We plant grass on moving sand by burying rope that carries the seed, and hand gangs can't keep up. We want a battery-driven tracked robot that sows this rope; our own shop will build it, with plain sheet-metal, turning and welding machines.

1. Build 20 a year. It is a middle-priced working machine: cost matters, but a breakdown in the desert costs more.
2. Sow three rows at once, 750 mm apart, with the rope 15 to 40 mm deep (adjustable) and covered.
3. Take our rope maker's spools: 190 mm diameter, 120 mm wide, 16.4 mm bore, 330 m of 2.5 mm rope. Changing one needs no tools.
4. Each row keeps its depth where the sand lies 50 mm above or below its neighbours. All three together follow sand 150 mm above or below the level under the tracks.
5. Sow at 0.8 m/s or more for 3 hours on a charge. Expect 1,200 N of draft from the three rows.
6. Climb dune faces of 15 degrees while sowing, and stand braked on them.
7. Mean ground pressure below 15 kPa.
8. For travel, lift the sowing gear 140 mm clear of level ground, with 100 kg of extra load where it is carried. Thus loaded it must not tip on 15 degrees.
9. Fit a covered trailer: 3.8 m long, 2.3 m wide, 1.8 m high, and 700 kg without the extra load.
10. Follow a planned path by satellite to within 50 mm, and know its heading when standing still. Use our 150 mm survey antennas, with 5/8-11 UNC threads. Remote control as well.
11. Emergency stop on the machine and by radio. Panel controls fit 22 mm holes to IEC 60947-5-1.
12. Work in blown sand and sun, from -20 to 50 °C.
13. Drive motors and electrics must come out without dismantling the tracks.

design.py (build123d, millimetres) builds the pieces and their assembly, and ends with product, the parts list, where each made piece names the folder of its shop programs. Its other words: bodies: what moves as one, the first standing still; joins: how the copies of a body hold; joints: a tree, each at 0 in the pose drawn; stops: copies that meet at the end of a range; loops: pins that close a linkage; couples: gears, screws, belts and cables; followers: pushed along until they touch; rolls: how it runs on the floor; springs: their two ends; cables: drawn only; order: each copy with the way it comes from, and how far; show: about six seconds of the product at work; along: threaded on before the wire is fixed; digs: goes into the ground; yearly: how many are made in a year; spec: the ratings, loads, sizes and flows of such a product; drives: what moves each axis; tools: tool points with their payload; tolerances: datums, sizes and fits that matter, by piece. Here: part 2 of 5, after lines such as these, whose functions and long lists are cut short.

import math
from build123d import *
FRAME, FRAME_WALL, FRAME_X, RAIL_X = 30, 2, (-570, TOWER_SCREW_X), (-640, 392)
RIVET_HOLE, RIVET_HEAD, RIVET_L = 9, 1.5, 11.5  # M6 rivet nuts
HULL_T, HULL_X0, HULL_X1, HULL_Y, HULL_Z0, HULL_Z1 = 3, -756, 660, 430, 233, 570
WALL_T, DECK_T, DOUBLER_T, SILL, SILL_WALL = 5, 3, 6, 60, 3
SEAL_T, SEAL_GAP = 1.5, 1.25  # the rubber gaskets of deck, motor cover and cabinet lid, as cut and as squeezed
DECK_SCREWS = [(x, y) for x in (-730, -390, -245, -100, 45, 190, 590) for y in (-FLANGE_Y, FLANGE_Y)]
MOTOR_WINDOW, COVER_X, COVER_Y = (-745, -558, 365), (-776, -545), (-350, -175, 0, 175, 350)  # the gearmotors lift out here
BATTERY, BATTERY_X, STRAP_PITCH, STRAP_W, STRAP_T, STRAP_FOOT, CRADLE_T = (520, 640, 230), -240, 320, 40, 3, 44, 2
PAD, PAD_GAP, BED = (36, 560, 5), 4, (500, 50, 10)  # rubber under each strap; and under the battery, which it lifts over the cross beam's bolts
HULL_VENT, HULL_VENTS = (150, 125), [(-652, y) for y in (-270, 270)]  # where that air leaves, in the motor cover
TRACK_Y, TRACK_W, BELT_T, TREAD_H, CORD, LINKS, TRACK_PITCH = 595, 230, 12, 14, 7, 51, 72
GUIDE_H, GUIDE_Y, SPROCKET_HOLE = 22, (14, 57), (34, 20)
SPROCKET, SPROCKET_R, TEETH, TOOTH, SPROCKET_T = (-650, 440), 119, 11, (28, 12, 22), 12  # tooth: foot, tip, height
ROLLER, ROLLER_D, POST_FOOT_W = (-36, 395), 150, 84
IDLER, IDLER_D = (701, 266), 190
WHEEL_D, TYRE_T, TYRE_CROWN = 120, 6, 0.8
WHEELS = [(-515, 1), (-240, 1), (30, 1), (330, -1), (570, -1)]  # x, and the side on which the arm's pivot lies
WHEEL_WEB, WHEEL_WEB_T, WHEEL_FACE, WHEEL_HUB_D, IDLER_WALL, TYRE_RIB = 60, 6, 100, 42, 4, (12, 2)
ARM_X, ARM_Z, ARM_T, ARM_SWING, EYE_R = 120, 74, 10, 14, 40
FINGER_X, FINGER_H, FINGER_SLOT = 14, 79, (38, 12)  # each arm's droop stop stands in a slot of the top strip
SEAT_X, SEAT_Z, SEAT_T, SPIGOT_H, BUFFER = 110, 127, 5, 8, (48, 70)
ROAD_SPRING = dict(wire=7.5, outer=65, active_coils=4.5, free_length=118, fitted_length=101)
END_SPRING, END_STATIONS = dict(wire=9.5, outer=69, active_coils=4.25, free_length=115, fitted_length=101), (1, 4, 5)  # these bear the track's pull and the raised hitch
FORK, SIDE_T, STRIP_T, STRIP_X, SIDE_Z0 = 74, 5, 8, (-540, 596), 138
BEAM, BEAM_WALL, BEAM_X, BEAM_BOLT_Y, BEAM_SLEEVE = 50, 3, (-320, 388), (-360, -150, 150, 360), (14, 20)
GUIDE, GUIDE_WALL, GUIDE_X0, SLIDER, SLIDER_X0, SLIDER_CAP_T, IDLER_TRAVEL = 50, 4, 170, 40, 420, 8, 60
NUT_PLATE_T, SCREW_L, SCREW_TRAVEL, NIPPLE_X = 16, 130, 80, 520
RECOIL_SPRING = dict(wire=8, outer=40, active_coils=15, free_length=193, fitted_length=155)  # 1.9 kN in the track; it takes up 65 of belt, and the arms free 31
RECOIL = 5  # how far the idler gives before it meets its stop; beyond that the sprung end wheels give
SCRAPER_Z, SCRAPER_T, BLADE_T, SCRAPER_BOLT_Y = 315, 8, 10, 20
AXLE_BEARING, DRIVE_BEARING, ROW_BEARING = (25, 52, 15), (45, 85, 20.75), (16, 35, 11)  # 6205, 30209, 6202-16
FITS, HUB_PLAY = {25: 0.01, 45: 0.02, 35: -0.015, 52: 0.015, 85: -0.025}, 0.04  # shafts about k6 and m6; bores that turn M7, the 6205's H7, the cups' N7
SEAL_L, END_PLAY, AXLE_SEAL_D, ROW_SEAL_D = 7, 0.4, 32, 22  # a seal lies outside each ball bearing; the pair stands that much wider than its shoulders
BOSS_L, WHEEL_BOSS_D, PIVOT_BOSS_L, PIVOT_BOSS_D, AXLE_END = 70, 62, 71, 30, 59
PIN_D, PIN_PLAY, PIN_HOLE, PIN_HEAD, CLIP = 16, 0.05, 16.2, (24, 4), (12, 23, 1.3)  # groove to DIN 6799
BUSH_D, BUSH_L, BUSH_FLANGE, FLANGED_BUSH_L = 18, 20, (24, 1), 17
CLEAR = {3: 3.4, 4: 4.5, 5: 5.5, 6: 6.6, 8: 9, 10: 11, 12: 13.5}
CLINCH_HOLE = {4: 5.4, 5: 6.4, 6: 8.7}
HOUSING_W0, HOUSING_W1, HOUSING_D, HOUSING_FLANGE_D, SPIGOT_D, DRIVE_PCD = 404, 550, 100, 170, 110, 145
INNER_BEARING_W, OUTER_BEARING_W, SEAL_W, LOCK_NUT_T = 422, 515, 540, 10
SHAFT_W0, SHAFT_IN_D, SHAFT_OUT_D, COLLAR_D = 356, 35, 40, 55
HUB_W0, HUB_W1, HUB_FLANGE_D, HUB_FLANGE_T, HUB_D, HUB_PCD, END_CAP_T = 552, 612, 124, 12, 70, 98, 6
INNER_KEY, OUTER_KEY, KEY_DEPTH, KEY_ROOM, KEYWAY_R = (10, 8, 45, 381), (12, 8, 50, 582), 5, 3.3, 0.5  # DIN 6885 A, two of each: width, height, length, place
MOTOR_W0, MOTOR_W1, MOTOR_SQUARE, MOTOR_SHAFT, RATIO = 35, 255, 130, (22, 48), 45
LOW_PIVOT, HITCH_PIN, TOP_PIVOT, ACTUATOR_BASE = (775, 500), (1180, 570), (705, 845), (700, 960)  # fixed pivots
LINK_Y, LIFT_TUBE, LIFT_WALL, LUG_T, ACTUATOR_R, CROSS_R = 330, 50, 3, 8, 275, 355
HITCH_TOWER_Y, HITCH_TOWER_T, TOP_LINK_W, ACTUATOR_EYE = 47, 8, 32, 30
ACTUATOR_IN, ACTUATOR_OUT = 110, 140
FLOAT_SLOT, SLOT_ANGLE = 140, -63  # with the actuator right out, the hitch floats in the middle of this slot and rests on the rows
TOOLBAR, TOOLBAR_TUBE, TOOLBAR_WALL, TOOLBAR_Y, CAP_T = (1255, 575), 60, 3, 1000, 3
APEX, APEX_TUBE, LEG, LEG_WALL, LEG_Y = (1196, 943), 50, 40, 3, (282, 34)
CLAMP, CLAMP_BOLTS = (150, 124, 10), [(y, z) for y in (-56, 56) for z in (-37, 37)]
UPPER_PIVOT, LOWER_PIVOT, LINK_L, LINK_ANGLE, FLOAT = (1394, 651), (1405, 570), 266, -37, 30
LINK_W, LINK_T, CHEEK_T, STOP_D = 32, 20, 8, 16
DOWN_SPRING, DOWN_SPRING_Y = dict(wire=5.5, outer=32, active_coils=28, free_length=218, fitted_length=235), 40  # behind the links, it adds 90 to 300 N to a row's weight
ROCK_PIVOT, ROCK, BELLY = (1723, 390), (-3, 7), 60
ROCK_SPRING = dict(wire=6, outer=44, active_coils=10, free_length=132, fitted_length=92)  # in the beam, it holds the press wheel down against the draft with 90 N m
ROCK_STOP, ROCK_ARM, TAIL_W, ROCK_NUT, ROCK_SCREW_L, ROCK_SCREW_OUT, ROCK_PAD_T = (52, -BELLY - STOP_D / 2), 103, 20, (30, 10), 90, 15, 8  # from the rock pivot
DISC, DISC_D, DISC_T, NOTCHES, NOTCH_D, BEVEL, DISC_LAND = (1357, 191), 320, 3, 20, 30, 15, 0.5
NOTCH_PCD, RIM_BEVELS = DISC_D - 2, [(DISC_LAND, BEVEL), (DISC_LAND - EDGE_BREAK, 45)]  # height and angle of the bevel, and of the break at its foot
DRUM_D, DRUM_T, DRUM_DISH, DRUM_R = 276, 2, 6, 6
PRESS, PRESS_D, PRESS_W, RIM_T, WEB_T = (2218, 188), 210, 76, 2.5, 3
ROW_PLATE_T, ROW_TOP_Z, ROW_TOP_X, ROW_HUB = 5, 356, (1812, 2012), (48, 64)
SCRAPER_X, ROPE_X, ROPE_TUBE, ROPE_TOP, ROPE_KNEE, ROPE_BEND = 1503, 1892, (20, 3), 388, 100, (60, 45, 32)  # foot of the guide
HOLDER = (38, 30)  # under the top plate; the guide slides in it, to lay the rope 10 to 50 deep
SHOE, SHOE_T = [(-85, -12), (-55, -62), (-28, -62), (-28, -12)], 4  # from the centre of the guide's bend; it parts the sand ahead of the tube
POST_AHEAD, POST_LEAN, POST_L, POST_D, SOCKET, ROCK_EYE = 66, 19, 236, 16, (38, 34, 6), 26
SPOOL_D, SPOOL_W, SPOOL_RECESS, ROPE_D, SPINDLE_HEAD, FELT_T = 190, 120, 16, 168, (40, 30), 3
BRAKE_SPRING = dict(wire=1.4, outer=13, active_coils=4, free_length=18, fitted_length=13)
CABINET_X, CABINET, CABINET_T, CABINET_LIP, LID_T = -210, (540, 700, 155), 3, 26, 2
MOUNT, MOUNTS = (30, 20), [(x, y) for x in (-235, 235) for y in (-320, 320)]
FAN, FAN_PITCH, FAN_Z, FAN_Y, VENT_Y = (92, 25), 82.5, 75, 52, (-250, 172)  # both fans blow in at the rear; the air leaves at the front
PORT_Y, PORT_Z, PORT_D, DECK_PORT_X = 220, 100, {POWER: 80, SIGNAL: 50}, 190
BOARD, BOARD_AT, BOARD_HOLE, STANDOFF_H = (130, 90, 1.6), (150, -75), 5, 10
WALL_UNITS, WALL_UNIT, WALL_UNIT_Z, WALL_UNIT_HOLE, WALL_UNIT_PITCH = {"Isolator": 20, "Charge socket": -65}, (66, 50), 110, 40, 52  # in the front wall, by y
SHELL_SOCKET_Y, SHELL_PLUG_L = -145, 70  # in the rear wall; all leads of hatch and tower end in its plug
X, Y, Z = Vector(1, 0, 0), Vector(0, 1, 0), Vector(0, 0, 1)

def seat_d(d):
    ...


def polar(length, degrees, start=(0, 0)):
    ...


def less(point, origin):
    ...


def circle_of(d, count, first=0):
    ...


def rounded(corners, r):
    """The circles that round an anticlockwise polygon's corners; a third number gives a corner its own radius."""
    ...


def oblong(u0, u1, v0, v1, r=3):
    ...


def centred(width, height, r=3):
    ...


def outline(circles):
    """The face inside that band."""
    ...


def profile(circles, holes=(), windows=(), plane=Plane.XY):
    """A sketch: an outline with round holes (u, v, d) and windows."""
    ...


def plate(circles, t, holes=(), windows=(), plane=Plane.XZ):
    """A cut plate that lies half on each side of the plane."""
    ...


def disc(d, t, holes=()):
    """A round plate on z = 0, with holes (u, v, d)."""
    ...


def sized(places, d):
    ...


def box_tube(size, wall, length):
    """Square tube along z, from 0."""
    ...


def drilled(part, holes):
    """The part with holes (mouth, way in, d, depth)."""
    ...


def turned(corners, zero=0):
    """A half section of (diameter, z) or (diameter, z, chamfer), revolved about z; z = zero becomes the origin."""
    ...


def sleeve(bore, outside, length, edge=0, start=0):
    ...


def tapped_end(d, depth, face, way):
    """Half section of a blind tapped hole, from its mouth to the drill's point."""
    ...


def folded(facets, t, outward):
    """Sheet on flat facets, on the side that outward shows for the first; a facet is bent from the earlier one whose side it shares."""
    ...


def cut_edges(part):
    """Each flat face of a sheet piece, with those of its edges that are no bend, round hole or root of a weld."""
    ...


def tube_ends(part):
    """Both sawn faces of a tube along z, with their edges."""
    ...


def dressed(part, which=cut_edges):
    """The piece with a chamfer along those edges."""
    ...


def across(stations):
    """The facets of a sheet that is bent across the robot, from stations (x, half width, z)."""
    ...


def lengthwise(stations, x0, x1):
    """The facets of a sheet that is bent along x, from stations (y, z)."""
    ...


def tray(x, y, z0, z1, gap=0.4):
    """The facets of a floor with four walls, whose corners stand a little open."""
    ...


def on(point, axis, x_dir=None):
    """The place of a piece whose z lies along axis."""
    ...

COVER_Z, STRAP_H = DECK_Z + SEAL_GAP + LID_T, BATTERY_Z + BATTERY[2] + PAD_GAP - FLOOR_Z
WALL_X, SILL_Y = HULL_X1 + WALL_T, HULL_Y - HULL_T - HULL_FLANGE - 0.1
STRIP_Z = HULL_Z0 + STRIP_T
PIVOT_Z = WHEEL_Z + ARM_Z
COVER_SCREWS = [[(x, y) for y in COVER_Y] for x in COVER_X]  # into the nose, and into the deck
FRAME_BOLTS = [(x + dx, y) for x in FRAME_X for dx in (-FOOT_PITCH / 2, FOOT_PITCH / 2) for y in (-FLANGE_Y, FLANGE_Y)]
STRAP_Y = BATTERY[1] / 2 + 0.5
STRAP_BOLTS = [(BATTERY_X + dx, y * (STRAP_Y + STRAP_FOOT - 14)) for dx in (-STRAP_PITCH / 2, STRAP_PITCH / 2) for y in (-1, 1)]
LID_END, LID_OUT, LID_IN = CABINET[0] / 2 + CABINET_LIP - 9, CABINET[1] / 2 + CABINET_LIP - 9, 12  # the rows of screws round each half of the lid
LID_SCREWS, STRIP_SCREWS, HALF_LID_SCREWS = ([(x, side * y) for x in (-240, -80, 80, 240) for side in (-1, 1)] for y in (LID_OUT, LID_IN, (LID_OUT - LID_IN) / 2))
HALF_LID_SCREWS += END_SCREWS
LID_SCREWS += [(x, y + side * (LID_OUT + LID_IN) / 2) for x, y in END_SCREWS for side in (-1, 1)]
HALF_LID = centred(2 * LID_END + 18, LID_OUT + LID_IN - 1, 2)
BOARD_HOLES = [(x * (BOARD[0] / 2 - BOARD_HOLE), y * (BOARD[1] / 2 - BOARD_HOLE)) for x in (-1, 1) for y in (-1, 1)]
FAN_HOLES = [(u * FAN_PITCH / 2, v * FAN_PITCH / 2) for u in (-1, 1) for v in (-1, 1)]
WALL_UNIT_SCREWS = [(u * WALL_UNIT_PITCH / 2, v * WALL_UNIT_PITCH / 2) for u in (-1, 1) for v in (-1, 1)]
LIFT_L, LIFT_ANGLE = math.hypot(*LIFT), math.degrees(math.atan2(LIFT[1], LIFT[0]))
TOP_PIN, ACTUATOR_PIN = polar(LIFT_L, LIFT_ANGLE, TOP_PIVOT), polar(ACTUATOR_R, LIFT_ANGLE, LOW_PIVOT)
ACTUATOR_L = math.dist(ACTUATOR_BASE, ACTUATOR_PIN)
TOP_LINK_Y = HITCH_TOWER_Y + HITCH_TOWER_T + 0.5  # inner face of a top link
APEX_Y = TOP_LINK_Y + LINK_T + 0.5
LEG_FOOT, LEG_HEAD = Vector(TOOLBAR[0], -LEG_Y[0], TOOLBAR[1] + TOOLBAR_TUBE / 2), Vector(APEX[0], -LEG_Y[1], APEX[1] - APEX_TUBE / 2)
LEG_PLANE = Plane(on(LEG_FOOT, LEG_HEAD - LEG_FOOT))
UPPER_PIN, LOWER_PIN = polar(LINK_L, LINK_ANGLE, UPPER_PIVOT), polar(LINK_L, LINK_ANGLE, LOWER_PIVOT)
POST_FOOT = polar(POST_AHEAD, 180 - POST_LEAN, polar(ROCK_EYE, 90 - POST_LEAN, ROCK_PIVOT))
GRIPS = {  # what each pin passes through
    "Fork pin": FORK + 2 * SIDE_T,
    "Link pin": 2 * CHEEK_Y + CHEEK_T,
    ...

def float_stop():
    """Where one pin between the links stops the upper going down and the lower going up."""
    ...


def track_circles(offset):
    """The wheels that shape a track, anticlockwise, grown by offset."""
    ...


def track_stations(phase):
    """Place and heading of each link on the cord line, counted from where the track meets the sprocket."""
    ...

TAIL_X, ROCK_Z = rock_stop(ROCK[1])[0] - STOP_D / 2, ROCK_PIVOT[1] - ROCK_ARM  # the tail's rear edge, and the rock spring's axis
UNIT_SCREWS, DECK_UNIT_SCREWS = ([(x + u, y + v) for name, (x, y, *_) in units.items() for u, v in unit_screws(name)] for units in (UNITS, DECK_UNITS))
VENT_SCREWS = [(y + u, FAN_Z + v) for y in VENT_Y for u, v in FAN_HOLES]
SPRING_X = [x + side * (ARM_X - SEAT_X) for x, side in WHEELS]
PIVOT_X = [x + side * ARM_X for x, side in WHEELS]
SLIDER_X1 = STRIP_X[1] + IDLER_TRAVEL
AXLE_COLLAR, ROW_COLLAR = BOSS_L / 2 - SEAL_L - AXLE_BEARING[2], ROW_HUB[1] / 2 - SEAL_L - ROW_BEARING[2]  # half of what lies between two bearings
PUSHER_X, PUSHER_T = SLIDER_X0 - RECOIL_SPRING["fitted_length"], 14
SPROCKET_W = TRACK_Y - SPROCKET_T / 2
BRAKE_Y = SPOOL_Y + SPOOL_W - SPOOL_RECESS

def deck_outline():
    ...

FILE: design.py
def make_deck_gasket():
    window = oblong(HULL_X0 - HULL_T, HULL_X1 - SILL / 2 + 10, -SILL_Y, SILL_Y, 10)
    return plate(deck_outline(), SEAL_T, sized(DECK_SCREWS + FRAME_BOLTS + COVER_SCREWS[0], CLEAR[6] + 1), [window], Plane.XY)


def cut_out(unit, x, y):
    half = unit[1] / 2
    return oblong(x - half, x + half, y - half, y + half, 2)


def cover_plate(t, windows):
    y = MOTOR_WINDOW[2] + 12
    return plate(oblong(COVER_X[0] - 12, COVER_X[1] + 12, -y, y, 8), t, sized(sum(COVER_SCREWS, []), CLEAR[6] + 1), windows, Plane.XY)


def make_motor_cover():
    return cover_plate(LID_T, [cut_out(HULL_VENT, *place) for place in HULL_VENTS])


def make_cover_gasket():
    return cover_plate(SEAL_T, [oblong(*MOTOR_WINDOW[:2], -MOTOR_WINDOW[2], MOTOR_WINDOW[2], 10)])


def make_battery_cradle():
    x, y, z = BATTERY[0] / 2 + 1, BED[1] / 2 + 5, BED[2] + 35
    return folded(across([(-x, y, z), (-x, y, 0), (x, y, 0), (x, y, z)]), CRADLE_T, -X)


def make_battery_strap():
    half = [(STRAP_Y, STRAP_H), (STRAP_Y, 0), (STRAP_Y + STRAP_FOOT, 0)]
    sheet = folded(lengthwise([(-y, z) for y, z in half[::-1]] + half, -STRAP_W / 2, STRAP_W / 2), STRAP_T, Z)
    return drilled(sheet, [((0, y, 0), Z, CLEAR[8], STRAP_T) for _, y in STRAP_BOLTS[:2]])


def make_battery_pad():
    return plate(centred(*PAD[:2]), PAD[2], plane=Plane.XY)


def make_battery_bed():
    return plate(centred(*BED[:2]), BED[2], plane=Plane.XY)


# ======== Running gear
def track_side_plate_blank():
    beams = [oblong(x - BEAM / 2 - 0.2, x + BEAM / 2 + 0.2, HULL_Z0 - BEAM - 0.2, HULL_Z0 + 0.2, 1.5 * BEAM_WALL) for x in BEAM_X]
    spans = [(-515, -430), (-270, -160), (-80, 110), (245, 340), (490, 565)]
    windows = [oblong(x0, x1, SIDE_Z0 + 24, HULL_Z0 - 14, 18) for x0, x1 in spans]
    rim = rounded([(STRIP_X[0], SIDE_Z0, 30), (STRIP_X[1], SIDE_Z0, 30), (STRIP_X[1], STRIP_Z), (STRIP_X[0], STRIP_Z)], 3)
    return plate(rim, SIDE_T, [(x, PIVOT_Z, PIN_HOLE) for x in PIVOT_X], beams + windows)


def make_track_side_plate():
    return dressed(track_side_plate_blank())


def track_top_strip_blank():
    length, width = FINGER_SLOT
    slots = [oblong(*sorted((x - lead * FINGER_X, x + lead * (length - FINGER_X))), -width / 2, width / 2, 1) for x, (_, lead) in zip(PIVOT_X, WHEELS)]
    spans = [(-468, -420), (-362, -272), (-192, -146), (78, 124), (236, 282), (358, 414), (476, 522)]  # sand falls through
    windows = [oblong(x0, x1, -18, 18, 12) for x0, x1 in spans]
    return plate(oblong(*STRIP_X, -FORK / 2, FORK / 2, 2), STRIP_T, [(x, 0, 8) for x in SPRING_X], slots + windows, Plane.XY)


def make_track_top_strip():
    return dressed(track_top_strip_blank())


def cross_beam_blank():
    half = TRACK_Y + FORK / 2 + SIDE_T + 3
    return drilled(box_tube(BEAM, BEAM_WALL, 2 * half), [((BEAM / 2, 0, half + y), -X, BEAM_SLEEVE[1] + 0.2, BEAM) for y in BEAM_BOLT_Y])


def make_cross_beam():
    return dressed(cross_beam_blank(), tube_ends)


def make_beam_sleeve():
    return sleeve(*BEAM_SLEEVE, BEAM)


def make_roller_post():
    foot = STRIP_Z - ROLLER[1] + 2
    return plate([(-POST_FOOT_W / 2, foot, 2), (POST_FOOT_W / 2, foot, 2), (0, 0, EYE_R)], ARM_T, [(0, 0, WHEEL_BOSS_D + 0.2), (0, foot + 70, 40)])


def make_swing_arm():
    seat = SEAT_Z - PIVOT_Z
    finger = [(-2, FINGER_H - 2, 2), (2 - FINGER_X, FINGER_H - 2, 2), (-FINGER_X - 20, 32, -20)]
    rim = [(0, 0, 25), *finger, (37 - SEAT_X, seat + 8, -8), (-27 - SEAT_X, seat - 6, 6), (-ARM_X, -ARM_Z, EYE_R)]
    return plate(rim, ARM_T, [(0, 0, PIVOT_BOSS_D + 0.2), (-ARM_X, -ARM_Z, WHEEL_BOSS_D + 0.2)])


def make_pivot_boss(stock=0):
    end, bore, mouth = PIVOT_BOSS_L / 2, BUSH_D - stock, 0.5 + stock / 2
    return turned([(bore, -end, mouth), (PIVOT_BOSS_D, -end, 0.5), (PIVOT_BOSS_D, end, 0.5), (bore, end, mouth)])


def bearing_boss(bearing, outside, length, shoulder_d, stock):
    """A seat for a bearing and its seal at each end."""
    end, floor, seat = length / 2, length / 2 - SEAL_L - bearing[2] - END_PLAY / 2, seat_d(bearing[1]) - stock
    half = [(outside, end, 0.5), (seat, end, 0.5 + stock / 2), (seat, floor), (shoulder_d, floor)]
    return turned(half + [(d, -z, *edge) for d, z, *edge in half[::-1]])


def make_wheel_boss(stock=0):
    return bearing_boss(AXLE_BEARING, WHEEL_BOSS_D, BOSS_L, 46, stock)


def make_spring_seat():
    d, spigot = END_SPRING["outer"], END_SPRING["outer"] - 2 * END_SPRING["wire"] - 2
    return turned([(0, 0), (d, 0, 0.5), (d, SEAT_T, 0.5), (spigot, SEAT_T), (spigot - 8, SEAT_T + SPIGOT_H), (0, SEAT_T + SPIGOT_H)])


def coil(spring):
    return sleeve(spring["outer"] - 2 * spring["wire"], spring["outer"], spring["fitted_length"])


def make_road_spring():
    return coil(ROAD_SPRING)


def make_end_spring():
    return coil(END_SPRING)


def make_recoil_spring():
    return coil(RECOIL_SPRING)


def make_axle():
    seat, end = seat_d(AXLE_BEARING[0]), AXLE_COLLAR + AXLE_BEARING[2]
    half = [(31, AXLE_COLLAR, 0.5), (seat, AXLE_COLLAR), (seat, end), (seat - 0.06, end + 1), (seat - 0.06, AXLE_END, 0.8), *tapped_end(10, 22, AXLE_END, -1)]
    return turned(half + [(d, -z, *edge) for d, z, *edge in half[::-1]])


def twin_hub(outside):
    """A hub that runs in the seal, drawn from the middle of its axle, with the half section that lies outside it."""
    start, bore = BOSS_L / 2 - SEAL_L, AXLE_BEARING[0]
    return turned([(bore, start, 0.5), (AXLE_SEAL_D, start, 1), (AXLE_SEAL_D, 45), (WHEEL_HUB_D, 50), *outside, (CLEAR[10], WHEEL_WEB + WHEEL_WEB_T), (CLEAR[10], WHEEL_WEB), (bore, WHEEL_WEB)])


def twin_wheel(d, rim, rib=()):
    """One of a pair: a hub, a web, and a rim that opens outward."""
    return twin_hub([(WHEEL_HUB_D, WHEEL_WEB), (d, WHEEL_WEB, 1), *rib, (d, WHEEL_FACE, 1), (d - 2 * rim, WHEEL_FACE, 0.5), (d - 2 * rim, WHEEL_WEB + WHEEL_WEB_T, 3)])


def tyre_rib():
    """Half section of the rib that keys a tyre to its wheel"""
    d, middle, (width, height) = WHEEL_D - 2 * TYRE_T, (WHEEL_WEB + WHEEL_FACE) / 2, TYRE_RIB
    return [(d, middle - width / 2), (d + 2 * height, middle - width / 2 + 1), (d + 2 * height, middle + width / 2 - 1), (d, middle + width / 2)]


def make_road_wheel():
    return twin_wheel(WHEEL_D - 2 * TYRE_T, 4, rib=tyre_rib())


def make_tyre():  # its crown flattens on the track
    inner = WHEEL_D - 2 * TYRE_T
    return turned([(inner, WHEEL_WEB + 1), (WHEEL_D, WHEEL_WEB + 1, 2), (WHEEL_D + 2 * TYRE_CROWN, (WHEEL_WEB + WHEEL_FACE) / 2), (WHEEL_D, WHEEL_FACE - 1, 2), (inner, WHEEL_FACE - 1), *tyre_rib()[::-1]])


def make_top_roller():
    return twin_wheel(ROLLER_D, 7)


def make_idler_hub():
    return twin_hub([(WHEEL_HUB_D, WHEEL_WEB + WHEEL_WEB_T, 0.5)])


def make_idler_web():
    return disc(IDLER_D - 2 * IDLER_WALL - 0.3, IDLER_WALL, [(0, 0, WHEEL_HUB_D + 0.2)])


def make_idler_rim():
    width = WHEEL_FACE - WHEEL_WEB
    return sleeve(IDLER_D - 2 * IDLER_WALL, IDLER_D, width, start=-width / 2)


def make_idler_guide():
    return drilled(box_tube(GUIDE, GUIDE_WALL, STRIP_X[1] - GUIDE_X0), [((GUIDE / 2, 0, NIPPLE_X - GUIDE_X0), -X, 6, GUIDE_WALL)])


def make_nut_plate():
    return plate(centred(GUIDE, GUIDE, 3), NUT_PLATE_T, [(0, 0, 16)], plane=Plane.YZ)


def make_idler_slider():
    return box_tube(SLIDER, GUIDE_WALL, SLIDER_X1 - SLIDER_X0 - 2 * SLIDER_CAP_T)


def make_slider_cap():
    return plate(centred(SLIDER, SLIDER, 1.5 * GUIDE_WALL), SLIDER_CAP_T, plane=Plane.YZ)


def make_idler_eye():
    front = SLIDER_X1 - IDLER[0] + 2
    return plate([(front, -28, 2), (0, 0, EYE_R), (front, 28, 2)], ARM_T, [(0, 0, WHEEL_BOSS_D + 0.2)])


def make_spring_pad():
    spigot = RECOIL_SPRING["outer"] - 2 * RECOIL_SPRING["wire"] - 2
    end = PUSHER_T + RECOIL_SPRING["fitted_length"] - RECOIL  # it stops the idler before the spring goes solid
    socket = [(0, PUSHER_T - 1), (PIN_HOLE, PUSHER_T - 1), (PIN_HOLE, 0)]  # for the tension screw's tip
    wire = RECOIL_SPRING["wire"]
    tight = RECOIL_SPRING["outer"] - 2 * wire + 0.08
    pilot = [(tight, PUSHER_T), (tight, PUSHER_T + wire), (spigot, PUSHER_T + wire + 3)]  # the spring's end coil is pushed onto it
    return turned([*socket, (40, 0, 1), (40, PUSHER_T, 1), *pilot, (spigot, end, 2), (0, end)])


def make_scraper_post():
    return plate(oblong(-FORK / 2, FORK / 2, STRIP_Z - SCRAPER_Z, 20, 2), SCRAPER_T, sized(circle_of(2 * SCRAPER_BOLT_Y, 2), 8), plane=Plane.YZ)


def make_sand_scraper():
    y, gap = FORK / 2, SPROCKET_T / 2 + 1.5
    fork = rounded([(-y, -20), (y, -20), (y, 105), (gap, 105), (gap, 22), (-gap, 22), (-gap, 105), (-y, 105)], 5)
    return plate(fork, BLADE_T, sized(circle_of(2 * SCRAPER_BOLT_Y, 2), CLEAR[8]), plane=Plane.YZ)


def make_pin(name):
    """A headed pin from z = 0 down through its grip, with a groove for an E-clip; a spring pin runs on, to a groove for the spring's loop."""
    d, groove = PIN_D - PIN_PLAY, -GRIPS[name] - 0.7
    loop = -GRIPS[name] / 2 - DOWN_SPRING_Y
    tip = [(d, loop + 3), (d - 3, loop + 3), (d - 3, loop - 3), (d, loop - 3), (d, loop - 8, 1), (0, loop - 8)] if name == "Spring pin" else [(d, groove - 5, 1), (0, groove - 5)]
    return turned([(0, PIN_HEAD[1]), (PIN_HEAD[0], PIN_HEAD[1], 1), (PIN_HEAD[0], 0), (d, 0), (d, groove), (CLIP[0], groove), (CLIP[0], groove - CLIP[2] - 0.05), (d, groove - CLIP[2] - 0.05), *tip])


# ======== Track drive
def make_drive_housing():
    bore, wall, seat = seat_d(DRIVE_BEARING[1]), HULL_Y - HULL_T, INNER_BEARING_W + DRIVE_BEARING[2]
    with BuildPart() as part:
        add(turned([(SPIGOT_D, HOUSING_W0, 0.5), (HOUSING_FLANGE_D, HOUSING_W0, 1), (HOUSING_FLANGE_D, wall, 1), (HOUSING_D, wall), (HOUSING_D, HOUSING_W1, 1), (bore, HOUSING_W1, 1),
                    (bore, OUTER_BEARING_W), (76, OUTER_BEARING_W), (76, seat), (bore, seat), (bore, HOUSING_W0 + 5, 1), (SPIGOT_D, HOUSING_W0 + 5)], HOUSING_W0))
        for d, first in ((8, 0), (12, 45)):
            with PolarLocations(DRIVE_PCD / 2, 4, first):
                Hole(d / 2, wall - HOUSING_W0)
    return part.part


def shaft_journals():
    """The ground lengths of a drive shaft (d, from, to): in the reducer, the bearings, the seal and the hub."""
    collar = OUTER_BEARING_W + DRIVE_BEARING[2]
    return [(SHAFT_IN_D - HUB_PLAY, SHAFT_W0, INNER_BEARING_W - 13), (seat_d(DRIVE_BEARING[0]), INNER_BEARING_W + 3, collar), (COLLAR_D, collar, HUB_W0), (SHAFT_OUT_D - HUB_PLAY, HUB_W0, HUB_W1 - 1)]


def shaft_blank(stock):
    (inner, start, step), (seat, groove, collar), (land, _, hub), (outer, _, end) = ((d + stock, a, b) for d, a, b in shaft_journals())
    nut = [(DRIVE_BEARING[0], step, 1.2), (DRIVE_BEARING[0], groove - 4), (42.6, groove - 4), (42.6, groove)]
    return turned([(0, start), (inner, start, 1 + stock / 2), (inner, step), *nut, (seat, groove), (seat, collar), (land, collar, 1 + stock / 2), (land, hub, 0.5 + stock / 2),
                   (outer, hub), (outer, end, 1 + stock / 2), *tapped_end(12, 24, end, -1)], SHAFT_W0)


def make_drive_shaft():
    with BuildPart() as part:
        add(shaft_blank(0))
        for d, key in ((SHAFT_IN_D, INNER_KEY), (SHAFT_OUT_D, OUTER_KEY)):
            keyway = make_key(key, KEYWAY_R)
            with Locations((0, 0, key[3] - SHAFT_W0)), PolarLocations(d / 2 - KEY_DEPTH, 2):
                add(keyway, mode=Mode.SUBTRACT)
    return part.part


def make_sprocket_hub():
    back, pilot = SPROCKET_W - HUB_FLANGE_T, HUB_D - 0.1
    with BuildPart() as part:
        add(turned([(SHAFT_OUT_D, HUB_W0, 0.5), (HUB_D, HUB_W0, 1), (HUB_D, back), (HUB_FLANGE_D, back, 1), (HUB_FLANGE_D, SPROCKET_W, 1), (pilot, SPROCKET_W), (pilot, HUB_W1, 1), (SHAFT_OUT_D, HUB_W1, 0.5)], HUB_W0))
        Box(SHAFT_OUT_D + 2 * KEY_ROOM, OUTER_KEY[0], HUB_W1 - HUB_W0, align=(Align.CENTER, Align.CENTER, Align.MIN), mode=Mode.SUBTRACT)
        with PolarLocations(HUB_PCD / 2, 6):
            Hole(5, HUB_W1 - HUB_W0)
    return part.part


def make_sprocket():
    foot, tip, height = TOOTH
    root = math.sqrt(SPROCKET_R**2 - (foot / 2) ** 2)
    with BuildPart() as part:
        with BuildSketch():
            Circle(SPROCKET_R)
            with PolarLocations(0, TEETH):
                Polygon((root, -foot / 2), (SPROCKET_R + height, -tip / 2), (SPROCKET_R + height, tip / 2), (root, foot / 2), (root - 5, 0), align=None)
            Circle(HUB_D / 2 + 0.1, mode=Mode.SUBTRACT)
            with PolarLocations(HUB_PCD / 2, 6):
                Circle(CLEAR[10] / 2, mode=Mode.SUBTRACT)
            with PolarLocations(85, TEETH):
                Circle(15, mode=Mode.SUBTRACT)
        extrude(amount=SPROCKET_T)
    return part.part


def make_shaft_end_cap():
    return disc(60, END_CAP_T, [(0, 0, CLEAR[12])])


# ======== Hitch
def make_hull_lug():
    x = WALL_X - LOW_PIVOT[0] + 2
    return plate([(x, -80, 2), (0, 0, 28), (x, 60, 2)], LUG_T, [(0, 0, PIN_HOLE), (x + 44, -7, 50)])


def hitch_tower_blank():  # its foot bears in line with the hull's floor
    rim = [(WALL_X + 2, HULL_Z0 + 2, 2), (WALL_X + 35, HULL_Z0 + 8, 8), (WALL_X + 60, HULL_Z1, 40), (*ACTUATOR_BASE, ACTUATOR_BASE[0] - WALL_X)]
    return plate(rim, HITCH_TOWER_T, sized([TOP_PIVOT, ACTUATOR_BASE], PIN_HOLE))


def make_hitch_tower():
    return dressed(hitch_tower_blank())


def make_tower_sleeve():
    return sleeve(PIN_HOLE, PIVOT_BOSS_D, HITCH_TOWER_Y - ACTUATOR_EYE / 2 - 0.5, 0.5)


def lift_arm_blank():
    return drilled(box_tube(LIFT_TUBE, LIFT_WALL, LIFT_L + 56), [((0, LIFT_TUBE / 2, 28 + s), -Y, PIVOT_BOSS_D + 0.2, LIFT_TUBE) for s in (0, LIFT_L)])


def make_lift_arm():
    return dressed(lift_arm_blank(), tube_ends)


def lift_cross_tube_blank():
    return box_tube(LIFT_TUBE, LIFT_WALL, 2 * LINK_Y - LIFT_TUBE)


def make_lift_cross_tube():
    return dressed(lift_cross_tube_blank(), tube_ends)


def make_actuator_lug():
    x, under, r = CROSS_R - LIFT_TUBE / 2 - ACTUATOR_R, -LIFT_TUBE / 2, 1.5 * LIFT_WALL
    end = polar(FLOAT_SLOT, SLOT_ANGLE)
    rim = [(0, 0, 21), (*end, 21), (x + LIFT_TUBE - 6, under - 2, 2), (x + r, under + r, -r), (x - 2, 19, 2)]
    return plate(rim, LUG_T, windows=[[(0, 0, PIN_HOLE / 2), (*end, PIN_HOLE / 2)]])


def link(length, width):
    return plate([(0, 0, width / 2), (length, 0, width / 2)], LINK_T, sized([(0, 0), (length, 0)], BUSH_D))


def top_link_blank():
    return link(LIFT_L, TOP_LINK_W)


def make_top_link():
    return dressed(top_link_blank())


def make_top_link_brace():
    return box_tube(FRAME, FRAME_WALL, 2 * TOP_LINK_Y)


def toolbar_blank():
    return box_tube(TOOLBAR_TUBE, TOOLBAR_WALL, 2 * TOOLBAR_Y)


def make_toolbar():
    return dressed(toolbar_blank(), tube_ends)


def make_toolbar_cap():
    return plate(centred(TOOLBAR_TUBE - 1, TOOLBAR_TUBE - 1, 4), CAP_T, [(0, 8 - TOOLBAR_TUBE / 2, 4)])  # vent and drain


def make_toolbar_lug():
    x = TOOLBAR[0] - TOOLBAR_TUBE / 2 - HITCH_PIN[0] - 2
    z = TOOLBAR[1] - HITCH_PIN[1]
    return plate([(0, 0, 26), (x, z - 26, 2), (x, z + 26, 2)], LUG_T, [(0, 0, PIN_HOLE)])


def headstock_leg(side):
    """A tube along z whose ends are cut level; side is 1 on the left."""
    level, length = LEG_PLANE.to_local_coords(LEG_FOOT + Z), (LEG_HEAD - LEG_FOOT).length
    level = Vector(level.X, side * level.Y, level.Z)
    with BuildPart() as part:
        with Locations((0, 0, -LEG)):
            add(box_tube(LEG, LEG_WALL, length + 2 * LEG))
        split(bisect_by=Plane((0, 0, 0), z_dir=level))
        split(bisect_by=Plane((0, 0, length), z_dir=-level))
    return part.part


def make_left_headstock_leg():
    return headstock_leg(1)


def make_right_headstock_leg():
    return headstock_leg(-1)


def make_apex_bar():
    return box_tube(APEX_TUBE, LEG_WALL, 2 * APEX_Y)


def make_headstock_lug():
    x, z, half = *less(APEX, TOP_PIN), APEX_TUBE / 2 - 3
    return plate([(0, 0, 27), (x + half, z - half - 14, 4), (x + half, z + half, 4), (x - half, z + half, 4)], HITCH_TOWER_T, [(0, 0, PIN_HOLE)])


# ======== Row unit
def make_front_clamp_plate():
    return plate(centred(*CLAMP[:2], 6), CLAMP[2], sized(CLAMP_BOLTS, 10), plane=Plane.YZ)


def make_rear_clamp_plate():
    return plate(centred(*CLAMP[:2], 6), CLAMP[2], sized(CLAMP_BOLTS, CLEAR[10]), plane=Plane.YZ)


def make_head_cheek():
    x, stop = TOOLBAR[0] + TOOLBAR_TUBE / 2 + CLAMP[2] + 2, float_stop()
    rim = [(x, TOOLBAR[1] - 52, 2), (*LOWER_PIVOT, 30), (*stop, 20), (*UPPER_PIVOT, 32), (x, TOOLBAR[1] + 52, 2)]
    return plate(rim, CHEEK_T, sized([UPPER_PIVOT, LOWER_PIVOT, stop], PIN_HOLE))


def round_bar(d, length):
    return disc(d, length)


def make_float_stop():
    return round_bar(STOP_D, GRIPS["Link pin"])


def make_row_link():
    return link(LINK_L, LINK_W)


def make_carrier_cheek():
    belly, front, tip = ROCK_PIVOT[1] - BELLY, TAIL_X - TAIL_W, ROCK_Z - ROCK_NUT[0] / 2
    hollow = polar(12, 90 - POST_LEAN, polar(24, 180 - POST_LEAN, POST_FOOT))
    tail = [(front - 16, belly - 16, -16), (front + 4, tip, 4), (TAIL_X - 4, tip, 4), (TAIL_X + 3, belly - 3, -3)]
    rim = [(*UPPER_PIN, 20), (*LOWER_PIN, 20), (ROCK_PIVOT[0] - 82, belly + 20, 20), *tail, (ROCK_PIVOT[0] + 56, belly + 10, 10), (*ROCK_PIVOT, ROCK_EYE), (*hollow, -12)]
    return plate(rim, CHEEK_T, [*sized([UPPER_PIN, LOWER_PIN], PIN_HOLE), (*ROCK_PIVOT, PIVOT_BOSS_D + 0.2)])


def make_down_spring():
    """Its length runs from the middle of one loop's wire to the other's."""
    wire, outer, length = (DOWN_SPRING[size] for size in ("wire", "outer", "fitted_length"))
    r = (outer - wire) / 2
    with BuildPart() as part:
        add(sleeve(outer - 2 * wire, outer, length - 3 * r - wire, start=1.5 * r + wire / 2))
        with Locations(*[on((0, 0, z), Y) for z in (r, length - r)]):
            Torus(r, wire / 2 - 0.05)
        Box(2 * outer, 2 * outer, length, align=(Align.CENTER, Align.CENTER, Align.MIN), mode=Mode.INTERSECT)
    return part.part


def make_rock_spring():
    return coil(ROCK_SPRING)


def make_rock_nut_plate():
    return plate(centred(GRIPS["Link pin"], ROCK_NUT[0], 2), ROCK_NUT[1], [(0, 0, 12)], plane=Plane.YZ)


def make_rock_pad():
    d, spigot, floor = ROCK_SPRING["outer"], ROCK_SPRING["outer"] - 2 * ROCK_SPRING["wire"] - 2, ROCK_PAD_T / 2
    return turned([(0, floor), (12.5, floor), (12.5, 0), (d, 0, 0.5), (d, ROCK_PAD_T, 0.5), (spigot, ROCK_PAD_T), (spigot, ROCK_PAD_T + 8, 2), (0, ROCK_PAD_T + 8)])

def make_rock_seat():  # its tongue stands in the spring
    y, tongue = FORK / 2, ROCK_SPRING["outer"] / 2 - ROCK_SPRING["wire"] - 1
    return plate(rounded([(-30, -y), (0, -y), (0, -tongue), (14, -tongue, 5), (14, tongue, 5), (0, tongue), (0, y), (-30, y)], 0.8), CHEEK_T, plane=Plane.XY)


def make_post_socket():
    d, height, floor = SOCKET
    body = turned([(0, 0), (d, 0, 0.5), (d, height, 5), (PIN_HOLE, height), (PIN_HOLE, floor), (0, floor)])
    return drilled(body, [((0, d / 2, height / 2 + 2), -Y, 8, d / 2)])


def make_spool_post():
    return round_bar(POST_D, POST_L - SOCKET[2] + SPINDLE_HEAD[0] / 2 - 2)


def make_spool_spindle():
    (d, length), end = SPINDLE_HEAD, BRAKE_Y - 1
    body = turned([(0, -length / 2), (d, -length / 2, 1), (d, length / 2, 0.5), (PIN_D, length / 2), (PIN_D, end, 0.5), *tapped_end(8, 16, end, -1)])
    return drilled(body, [((d / 2, 0, 0), -X, PIN_HOLE, d)])


def make_felt_washer():
    return disc(SPINDLE_HEAD[0], FELT_T, [(0, 0, 16.5)])


def make_brake_spring():
    return coil(BRAKE_SPRING)


def row_beam_plate_blank():
    x, top = ROCK_PIVOT[0], ROW_TOP_Z
    rim = [(*DISC, 30), (1490, 215, -42), (ROW_TOP_X[1] - 4, 276, 4), (ROW_TOP_X[1] - 4, top - 4, 4), (x + 59, top + 20, -20), (*ROCK_PIVOT, 32), (x - 59, top + 20, -20), (1424, 298, 34)]
    return plate(rim, ROW_PLATE_T, [(*DISC, PIN_HOLE), (*ROCK_PIVOT, PIN_HOLE)])


def make_row_beam_plate():
    return dressed(row_beam_plate_blank())


def press_wheel_arm_blank():
    x = ROW_TOP_X[1]
    rim = [(1925, 308, 44), (2050, 168, 25), (*PRESS, 30), (2100, 243, -25), (x + 18, 292, -18), (x - 4, ROW_TOP_Z - 8, 4)]
    return plate(rim, ROW_PLATE_T, [(*PRESS, PIN_HOLE)])


def make_press_wheel_arm():
    return dressed(press_wheel_arm_blank())


def make_row_top_plate():
    x0, x1 = ROW_TOP_X[0] - ROPE_X, ROW_TOP_X[1] - ROW_PLATE_T - ROPE_X
    windows = [oblong(x0 + 8, -24, -30, 30), oblong(34, x1 - 8, -30, 30)]
    return plate(oblong(x0, x1, -FORK / 2, FORK / 2, 1), ROW_PLATE_T, [(0, 0, ROPE_TUBE[0] + 1)], windows, Plane.XY)


def make_row_end_plate():
    return plate(oblong(-FORK / 2, FORK / 2, -80, 0, 1), ROW_PLATE_T, plane=Plane.YZ)


def make_disc_scraper():
    y = FORK / 2
    return plate(rounded([(-y, 0), (-4, 0), (-4, 22), (4, 22), (4, 0), (y, 0), (y, 86), (-y, 86)], 2), ROW_PLATE_T, plane=Plane.YZ)


def make_rock_stop():
    return round_bar(STOP_D, FORK)


def make_guide_holder():
    return drilled(sleeve(ROPE_TUBE[0] + 0.3, *HOLDER, 0.5), [((0, HOLDER[0] / 2, HOLDER[1] / 2 + 2), -Y, 8, HOLDER[0] / 2)])


def rope_path():
    angle, radius, tail = ROPE_BEND
    with BuildLine(Plane.XZ) as path:
        stem = Line((0, 0), (0, ROPE_KNEE - ROPE_TOP))
        bend = JernArc(stem @ 1, stem % 1, radius, angle)
        Line(bend @ 1, bend @ 1 + (bend % 1) * tail)
    return path.line


def make_rope_guide():
    with BuildPart() as part:
        with BuildSketch():
            Circle(ROPE_TUBE[0] / 2)
            Circle(ROPE_TUBE[0] / 2 - ROPE_TUBE[1], mode=Mode.SUBTRACT)
        sweep(path=rope_path())
    return part.part


def shoe_blank():
    return plate(rounded(SHOE, 1), SHOE_T, [(0, 0, 2 * ROPE_BEND[1] + ROPE_TUBE[0])], plane=Plane.XY.offset(SHOE_T / 2))


def make_guide_shoe():
    edge = Vector(*less(SHOE[1], SHOE[0])).normalized()
    slope = Z.cross(edge).rotate(Axis((0, 0, 0), edge), BEVEL)
    with BuildPart() as part:
        add(shoe_blank())
        split(bisect_by=Plane((*SHOE[0], DISC_LAND), z_dir=slope.cross(edge)))
    return part.part


def make_row_hub(stock=0):
    return bearing_boss(ROW_BEARING, *ROW_HUB, 30, stock)


def make_hub_spacer(fork):
    return sleeve(PIN_HOLE, ROW_SEAL_D, fork / 2 - ROW_COLLAR - ROW_BEARING[2], 0.5)


def make_distance_tube():
    return sleeve(PIN_HOLE, ROW_SEAL_D, 2 * ROW_COLLAR, 0.5, -ROW_COLLAR)


def opener_blank():
    return disc(DISC_D, DISC_T, [(0, 0, ROW_HUB[0] + 0.2), *sized(circle_of(NOTCH_PCD, NOTCHES), NOTCH_D)])


def opener_back(part):
    return [(face, edges) for face, edges in cut_edges(part) if face.normal_at().Z < 0]


def make_opener_disc():
    with BuildPart() as part:
        add(dressed(opener_blank(), opener_back))
        with Locations(*[(*p, DISC_T) for p in circle_of(NOTCH_PCD, NOTCHES)]):
            CounterSinkHole(NOTCH_D / 2, NOTCH_D / 2 + DISC_T - DISC_LAND, DISC_T - DISC_LAND, 90)  # the notches are bevelled too
        for z, angle in RIM_BEVELS:
            run = (DISC_T - z) / math.tan(math.radians(angle))
            add(turned([(DISC_D, z), (DISC_D + 2, z), (DISC_D + 2, DISC_T), (DISC_D - 2 * run, DISC_T)]), mode=Mode.SUBTRACT)
    return part.part


def drum_inside():
    """Half section of the inside of a depth drum, from its hub: a flat, a shallow cone, a rounded edge and the band."""
    depth, band = (ROW_HUB[1] - DISC_T) / 2 - DRUM_T - 3, DRUM_D / 2 - DRUM_T
    return [(ROW_HUB[0] / 2 + 0.1, 0), (50, 0, 40), (band, DRUM_DISH, DRUM_R), (band, depth)]


def drum_bends():
    return rounded(drum_inside(), 1)[1:3]


def make_depth_drum():
    corners, bends = drum_inside(), drum_bends()
    inside = [(*corners[0][:2], 0), *bends, (*corners[3], 0)]
    outside = [(corners[0][0], -DRUM_T, 0), (corners[3][0] + DRUM_T, corners[3][1], 0)]
    rim = [outside[0], *[(u, v, r + DRUM_T) for u, v, r in bends], outside[1], *[(u, v, -r) for u, v, r in inside[::-1]]]
    with BuildPart() as part:
        revolve(profile(rim, plane=Plane.XZ), Axis.Z)
    return part.part


def make_press_wheel_rim():
    return sleeve(PRESS_D - 2 * RIM_T, PRESS_D, PRESS_W, start=-PRESS_W / 2)


def make_press_wheel_web():
    return disc(PRESS_D - 2 * RIM_T - 0.3, WEB_T, [(0, 0, ROW_HUB[0] + 0.2), *sized(circle_of(128, 5), 52)])


# ======== Cabinet
def make_cabinet():
    x, y, height = CABINET[0] / 2, CABINET[1] / 2, CABINET[2]
    facets = tray(x, y, 0, height)
    lips = [[*wall[3:5], *[p + out * CABINET_LIP for p in wall[4:2:-1]]] for wall, out in zip(facets[1:], (-Y, X, Y, -X))]
    fans = [(side * FAN_Y, FAN_Z) for side in (-1, 1)]
    front = [*[(v, FAN_Z, FAN[0] - 4) for v in VENT_Y], *sized(VENT_SCREWS, CLINCH_HOLE[4])]
    rear = [*[(port * PORT_Y, PORT_Z, d) for port, d in PORT_D.items()], *sized(fans, FAN[0] - 4), *[(a + u, b + v, CLEAR[4]) for a, b in fans for u, v in FAN_HOLES]]
    for holes, places in ((front, WALL_UNITS.values()), (rear, [SHELL_SOCKET_Y])):
        holes += [(place + u, WALL_UNIT_Z + v, d) for place in places for u, v, d in [(0, 0, WALL_UNIT_HOLE), *sized(WALL_UNIT_SCREWS, CLEAR[4])]]
    with BuildPart() as part:
        add(folded(facets + lips, CABINET_T, -Z))
        for places, z, d in ((UNIT_SCREWS, 0, CLINCH_HOLE[4]), (MOUNTS, 0, CLEAR[8]), (LID_SCREWS, height, CLINCH_HOLE[5]), ([(BOARD_AT[0] + u, BOARD_AT[1] + v) for u, v in BOARD_HOLES], 0, 3)):
            with Locations(*[(*p, z) for p in places]):
                Hole(d / 2, CABINET_T)
        for side, holes in ((-1, front), (1, rear)):
            with BuildSketch(Plane.YZ.offset(side * x)):
                for u, v, d in holes:
                    with Locations((u, v)):
                        Circle(d / 2)
            extrude(amount=side * CABINET_T, mode=Mode.SUBTRACT)
    return part.part


def make_cabinet_lid():
    """One of two halves, each of which comes out through the hatch."""
    return plate(HALF_LID, LID_T, sized(HALF_LID_SCREWS, CLEAR[5] + 1), plane=Plane.XY)


def make_lid_gasket():
    return plate(HALF_LID, SEAL_T, sized(HALF_LID_SCREWS, CLEAR[5] + 1), [centred(CABINET[0], LID_OUT - 3 * LID_IN, 10)], Plane.XY)


def make_lid_strip():
    return plate(centred(CABINET[0] - 2, 4 * LID_IN), CABINET_T, sized(STRIP_SCREWS, CLINCH_HOLE[5]), plane=Plane.XY)


def make_controller_board():
    with BuildPart() as part:
        extrude(profile(centred(*BOARD[:2], 3), sized(BOARD_HOLES, 3.2)), amount=BOARD[2])
    return part.part


# ======== Bought parts
ACROSS_FLATS = {3: 5.5, 4: 7, 6: 10, 8: 13, 10: 16, 12: 18, 16: 24, 22: 27}
WASHER_T = 2.5


def shank(d, length):
    edge = min(0.6, 0.12 * d)
    return turned([(0, 0), (d, 0), (d, -length, edge), (0, -length)])


def hexagon(d, height, bore=0):
    flats = ACROSS_FLATS[d]
    with BuildPart() as part:
        with BuildSketch():
            RegularPolygon(flats / 2, 6, major_radius=False)
        extrude(amount=height)
        add(turned([(bore, 0), (flats, 0), (1.2 * flats, 0.08 * flats), (1.2 * flats, height - 0.08 * flats), (flats, height), (bore, height)]), mode=Mode.INTERSECT)
    return part.part


def make_hex_bolt(d, length):
    with BuildPart() as part:
        add([hexagon(d, {6: 4, 8: 5.3, 10: 6.4, 12: 7.5, 16: 10}[d]), shank(d, length)])
    return part.part


def socket_screw(head, d, length, height, key):
    with BuildPart() as part:
        add([head, shank(d, length)])
        with BuildSketch(Plane.XY.offset(height)):
            RegularPolygon(key / 2, 6, major_radius=False)
        extrude(amount=-0.55 * height, mode=Mode.SUBTRACT)
    return part.part


def make_cap_screw(d, length):
    head, key = {3: (5.5, 2.5), 4: (7, 3), 5: (8.5, 4), 8: (13, 6), 10: (16, 8)}[d]
    return socket_screw(turned([(0, 0), (head, 0), (head, d, 0.1 * d), (0, d)]), d, length, d, key)


def make_button_screw(d, length):
    head, key, height = {4: (7.6, 2.5), 5: (9.5, 3), 6: (10.5, 4), 8: (14, 5)}[d] + (0.55 * d,)
    return socket_screw(turned([(0, 0), (head, 0), (head, 0.15 * height), (0.85 * head, 0.6 * height), (0.55 * head, height), (0, height)]), d, length, height, key)


def make_lock_nut(d):
    body, height = {8: (6.8, 9.2), 12: (10.8, 14.4), 16: (14.8, 19.6)}[d]
    with BuildPart() as part:
        add([hexagon(d, body, d), turned([(d, body), (0.94 * ACROSS_FLATS[d], body), (0.82 * ACROSS_FLATS[d], height), (d, height)])])
    return part.part


def make_thin_nut(d):
    return hexagon(d, d / 2, d)


def make_panel_nut():
    return hexagon(22, 5, 22)


def make_knurled_nut():
    return turned([(8, 0), (16, 0), (16, 10.4), (32, 10.4, 0.5), (32, 18.4, 0.5), (8, 18.4)])


def make_clinch_nut(d):
    outside, height = {4: (7.9, 2), 5: (8.7, 2), 6: (11, 4)}[d]
    return turned([(d, -0.9), (CLINCH_HOLE[d], -0.9), (CLINCH_HOLE[d], 0), (outside, 0), (outside, height), (d, height)])


def make_rivet_nut(wall):
    """As set, with its bulge behind the wall."""
    bulge = [(RIVET_HOLE, -wall), (12, -wall), (12, -wall - 1.5), (RIVET_HOLE, -wall - 1.5)]
    return turned([(6, RIVET_HEAD), (13, RIVET_HEAD), (13, 0), (RIVET_HOLE, 0), *bulge, (RIVET_HOLE, -RIVET_L), (6, -RIVET_L)])


def make_washer():
    return sleeve(13, 24, WASHER_T)


def make_wide_washer(d):
    return sleeve(*{8: (8.4, 24, 2), 10: (10.5, 30, WASHER_T)}[d])


def make_e_clip():
    with BuildPart() as part:
        add(sleeve(CLIP[0], CLIP[1], CLIP[2]))
        Box(CLIP[1], 10.2, CLIP[2], align=(Align.MIN, Align.CENTER, Align.MIN), mode=Mode.SUBTRACT)
    return part.part


def make_bush():
    return sleeve(PIN_D + 0.03, BUSH_D, BUSH_L, 0.3)


def make_flanged_bush():
    d, t = BUSH_FLANGE
    return turned([(PIN_D + 0.03, t), (d, t), (d, 0), (BUSH_D, 0), (BUSH_D, t - FLANGED_BUSH_L), (PIN_D + 0.03, t - FLANGED_BUSH_L)])


def make_inner_ring(bearing):
    bore, outside, width = bearing
    return sleeve(bore, bore + 0.32 * (outside - bore), width, 0.6)


def make_outer_ring(bearing):
    bore, outside, width = bearing
    return sleeve(bore + 0.32 * (outside - bore) + 0.6, outside, width, 0.6)


def make_bearing_cone():
    bore, _, width = DRIVE_BEARING
    return turned([(bore, 0, 1), (66, 0), (76, width), (bore, width, 1)])


def make_bearing_cup():
    _, outside, width = DRIVE_BEARING
    return turned([(66.2, 0), (outside, 0, 1), (outside, width, 1), (76.2, width)])


def make_shaft_seal():
    return sleeve(COLLAR_D, DRIVE_BEARING[1], 8)


def make_shaft_nut():
    with BuildPart() as part:
        add(sleeve(DRIVE_BEARING[0], 65, LOCK_NUT_T))
        with PolarLocations(32.5, 4):
            Box(5, 6, 3 * LOCK_NUT_T, mode=Mode.SUBTRACT)
    return part.part


def make_key(key, edge=KEYWAY_R + 0.1):
    with BuildPart() as part:
        with BuildSketch(Plane.YZ):
            SlotOverall(key[2], key[0], rotation=90)
        extrude(amount=key[1])
        fillet(part.faces().sort_by(Axis.X)[0].edges(), edge)
    return part.part


def make_bump_stop(height=BUFFER[1]):
    d = BUFFER[0]
    return turned([(0, 7.5), (8, 7.5), (8, 0), (d, 0), (d, -10), (28, -height, 3), (0, -height)])


def make_bearing_seal(land, bearing):
    """Open toward its bearing; its rubber skin is squeezed into the bore and onto the land, and its lips are left out"""
    bore, outside, wall = land - 0.3, bearing[1] + 0.3, 1.2
    inside = [(outside - 2 * wall, 0.3), (outside - 2 * wall, SEAL_L - wall), (bore + 2 * wall, SEAL_L - wall), (bore + 2 * wall, 0.3)]
    return turned([(bore, 0.3), (bore, SEAL_L), (outside, SEAL_L), (outside, 0.3), *inside])


def make_v_ring():
    bore = PIVOT_BOSS_D - 1  # it is stretched over its boss
    return turned([(bore, -6), (PIVOT_BOSS_D + 6, -6), (PIVOT_BOSS_D + 6, -2.5), (PIVOT_BOSS_D + 8, 0), (PIVOT_BOSS_D + 6, 0), (bore, -2.5)])


def make_grease_nipple():
    with BuildPart() as part:
        add([hexagon(4, 3), shank(6, GUIDE_WALL), turned([(0, 3), (4.5, 3), (4.5, 6), (6.5, 7.5), (6.5, 9), (4, 11), (0, 11)])])
    return part.part


def make_track():
    base, stations = BELT_T - CORD, track_stations(0.5)
    with BuildSketch() as belt:
        add(outline(track_circles(BELT_T)))
        add(outline(track_circles(0)), mode=Mode.SUBTRACT)
    with BuildPart() as part:
        with BuildSketch(Plane.XZ):
            add(belt.sketch)
        extrude(amount=TRACK_W / 2, both=True)
        with BuildSketch(Plane.XZ):
            with Locations(*track_stations(0)):
                Rectangle(SPROCKET_HOLE[0], 2.4 * BELT_T)
        extrude(amount=SPROCKET_HOLE[1] / 2, both=True, mode=Mode.SUBTRACT)
        for side, phase in ((1, 0.25), (-1, 0.75)):  # the tread bars of the two halves are staggered
            with BuildSketch(Plane.XZ.offset(side * GUIDE_Y[0])):
                with Locations(*track_stations(phase)):
                    Polygon((-17, 2 - base), (-8, -base - TREAD_H), (8, -base - TREAD_H), (17, 2 - base), align=None)
                add(outline(track_circles(BELT_T + TREAD_H)), mode=Mode.INTERSECT)
            extrude(amount=side * (TRACK_W / 2 - GUIDE_Y[0]))
            with BuildSketch(Plane.XZ.offset(side * GUIDE_Y[0])):
                with Locations(*stations):
                    Polygon((-15, CORD - 4), (15, CORD - 4), (6, CORD + GUIDE_H), (-6, CORD + GUIDE_H), align=None)
            extrude(amount=side * (GUIDE_Y[1] - GUIDE_Y[0]))
    return part.part


def make_reducer_case():
    face, adapter = HOUSING_W0 - MOTOR_W1, 35
    with BuildPart() as part:
        with BuildSketch():
            RectangleRounded(MOTOR_SQUARE, MOTOR_SQUARE, 12)
        extrude(amount=adapter)
        add(turned([(0, adapter), (120, adapter), (120, face - 12), (HOUSING_FLANGE_D, face - 12), (HOUSING_FLANGE_D, face), (SPIGOT_D - 0.03, face), (SPIGOT_D - 0.03, face + 4, 0.5), (0, face + 4)]))
        add(turned([(0, 0), (SPIGOT_D, 0), (SPIGOT_D, 4), (44.1, 4), (44.1, 60), (90, 60), (90, 98), (56.1, 98), (56.1, face + 4), (0, face + 4)]), mode=Mode.SUBTRACT)
        with PolarLocations(DRIVE_PCD / 2, 4, 45):
            Hole(4, 18)
        with Locations((0, 0, face)), PolarLocations(DRIVE_PCD / 2, 4):
            Hole(CLEAR[8] / 2, 12)
    return part.part


def make_reducer_input():
    with BuildPart() as part:
        add(turned([(MOTOR_SHAFT[0], 5), (44, 5), (44, 60.1), (60, 60.1), (60, 78), (0, 78), (0, MOTOR_SHAFT[1] + 2), (MOTOR_SHAFT[0], MOTOR_SHAFT[1] + 2)]))
        Box(MOTOR_SHAFT[0] / 2 + 2.8, 6, MOTOR_SHAFT[1] + 2, align=(Align.MIN, Align.CENTER, Align.MIN), mode=Mode.SUBTRACT)
    return part.part


def make_reducer_output():
    floor, end = SHAFT_W0 - MOTOR_W1 - 1, HOUSING_W0 - MOTOR_W1 + 3
    with BuildPart() as part:
        add(turned([(0, 78.2), (86, 78.2), (86, 97.9), (56, 97.9), (56, end), (SHAFT_IN_D, end, 0.5), (SHAFT_IN_D, floor), (0, floor)]))
        with Locations((0, 0, floor)):
            Box(SHAFT_IN_D + 2 * KEY_ROOM, INNER_KEY[0], end, align=(Align.CENTER, Align.CENTER, Align.MIN), mode=Mode.SUBTRACT)
    return part.part


MOTOR_SOCKETS, MOTOR_SOCKET_R = {"power": (125, 40), "encoder": (62, 17)}, 78  # on top: distance from the robot's middle plane, and thread
MOTOR_PLUGS = {"power": (46, 22, 80), "encoder": (21, 14, 45)}  # angled: diameter, height of its tail above the socket, length of its tail


def make_motor_case():
    length, cover = MOTOR_W1 - MOTOR_W0, 65
    with BuildPart() as part:
        with BuildSketch():
            RectangleRounded(MOTOR_SQUARE, MOTOR_SQUARE, 12)
            with PolarLocations(DRIVE_PCD / 2, 4, 45):
                Circle(CLEAR[8] / 2, mode=Mode.SUBTRACT)
        extrude(amount=-12)
        with BuildSketch(Plane.XY.offset(-12)):
            RegularPolygon(MOTOR_SQUARE / 2 - 2, 8, major_radius=False, rotation=22.5)
        extrude(amount=12 + cover - length)
        add([turned([(0, -length), (118, -length, 4), (118, cover - length), (0, cover - length)]), turned([(0, 0), (SPIGOT_D - 0.03, 0), (SPIGOT_D - 0.03, 3.5, 0.5), (0, 3.5)])])
        for w, d in MOTOR_SOCKETS.values():
            with BuildSketch(Plane((0, MOTOR_SOCKET_R, w - MOTOR_W1), z_dir=Y)):
                Circle(d / 2)
            extrude(amount=-32)
        add(turned([(0, -170), (25.1, -170), (25.1, -135.1), (61, -135.1), (61, -34.9), (25.1, -34.9), (25.1, 4), (0, 4)]), mode=Mode.SUBTRACT)
    return part.part


def angled_plug(socket, d, height, tail):
    """A keyed plug on a socket's face, with its coupling ring below z = 0 and its tail along x."""
    with BuildPart() as part:
        add(turned([(0, 0), (socket, 0), (socket, -10), (d, -10, 1), (d, height + d / 2, d / 4), (0, height + d / 2)]))
        with BuildSketch(Plane.YZ):
            with Locations((0, height)):
                Circle(0.35 * d)
        extrude(amount=tail)
    return part.part


def make_motor_plug(name):
    return angled_plug(MOTOR_SOCKETS[name][1], *MOTOR_PLUGS[name])


def make_motor_rotor():
    d, length = MOTOR_SHAFT
    with BuildPart() as part:
        add(turned([(0, -169), (25, -169), (25, -135), (60, -135), (60, -35), (25, -35), (25, 3), (d - 0.02, 3), (d - 0.02, length, 1), (0, length)]))
        with BuildSketch(Plane.YZ):
            with Locations((0, length / 2 + 3)):
                SlotOverall(36, 6, rotation=90)
        extrude(amount=d / 2 + 2.5)
    return part.part


ACTUATOR_NOSE, ACTUATOR_GLAND = ACTUATOR_L - ACTUATOR_IN - 30, Vector(22, 0, 62)


def make_actuator_case():
    with BuildPart() as part:
        extrude(profile([(0, 0, 15), (30, -14, 1), (30, 14, 1)], [(0, 0, PIN_D + 0.05)], plane=Plane.XZ), amount=ACTUATOR_EYE / 2, both=True)
        extrude(profile([(0, 0, 33), (0, 56, 32)], plane=Plane.YZ.offset(30)), amount=55)
        for z, d, start, end in ((0, 50, 85, ACTUATOR_NOSE), (56, 54, 85, 205), (ACTUATOR_GLAND.Z, 16, ACTUATOR_GLAND.X, 30)):
            with BuildSketch(Plane.YZ.offset(start)):
                with Locations((0, z)):
                    Circle(d / 2)
            extrude(amount=end - start)
        with BuildSketch(Plane.YZ.offset(88)):
            Circle(ACTUATOR_EYE / 2 + 0.05)
        extrude(amount=ACTUATOR_NOSE, mode=Mode.SUBTRACT)
    return part.part


def make_actuator_rod():
    with BuildPart() as part:
        with BuildSketch(Plane.YZ.offset(14)):
            Circle(ACTUATOR_EYE / 2)
        extrude(amount=88 + ACTUATOR_IN - ACTUATOR_L - 14)
        with Locations(Plane.XZ):
            Hole(PIN_D / 2 + 0.025, ACTUATOR_EYE)
    return part.part


def make_spool():
    floor = SPOOL_W - SPOOL_RECESS
    with BuildPart() as part:
        add(turned([(16.4, 0), (SPOOL_D, 0), (SPOOL_D, 4), (70, 4), (70, SPOOL_W - 4), (SPOOL_D, SPOOL_W - 4), (SPOOL_D, SPOOL_W), (60, SPOOL_W), (54, floor), (16.4, floor)]))
        with Locations((0, 0, 0), (0, 0, SPOOL_W)), PolarLocations(64, 10):
            Hole(13, 3)
    return part.part


def make_seed_rope():
    return sleeve(70, ROPE_D, SPOOL_W - 8, start=4)
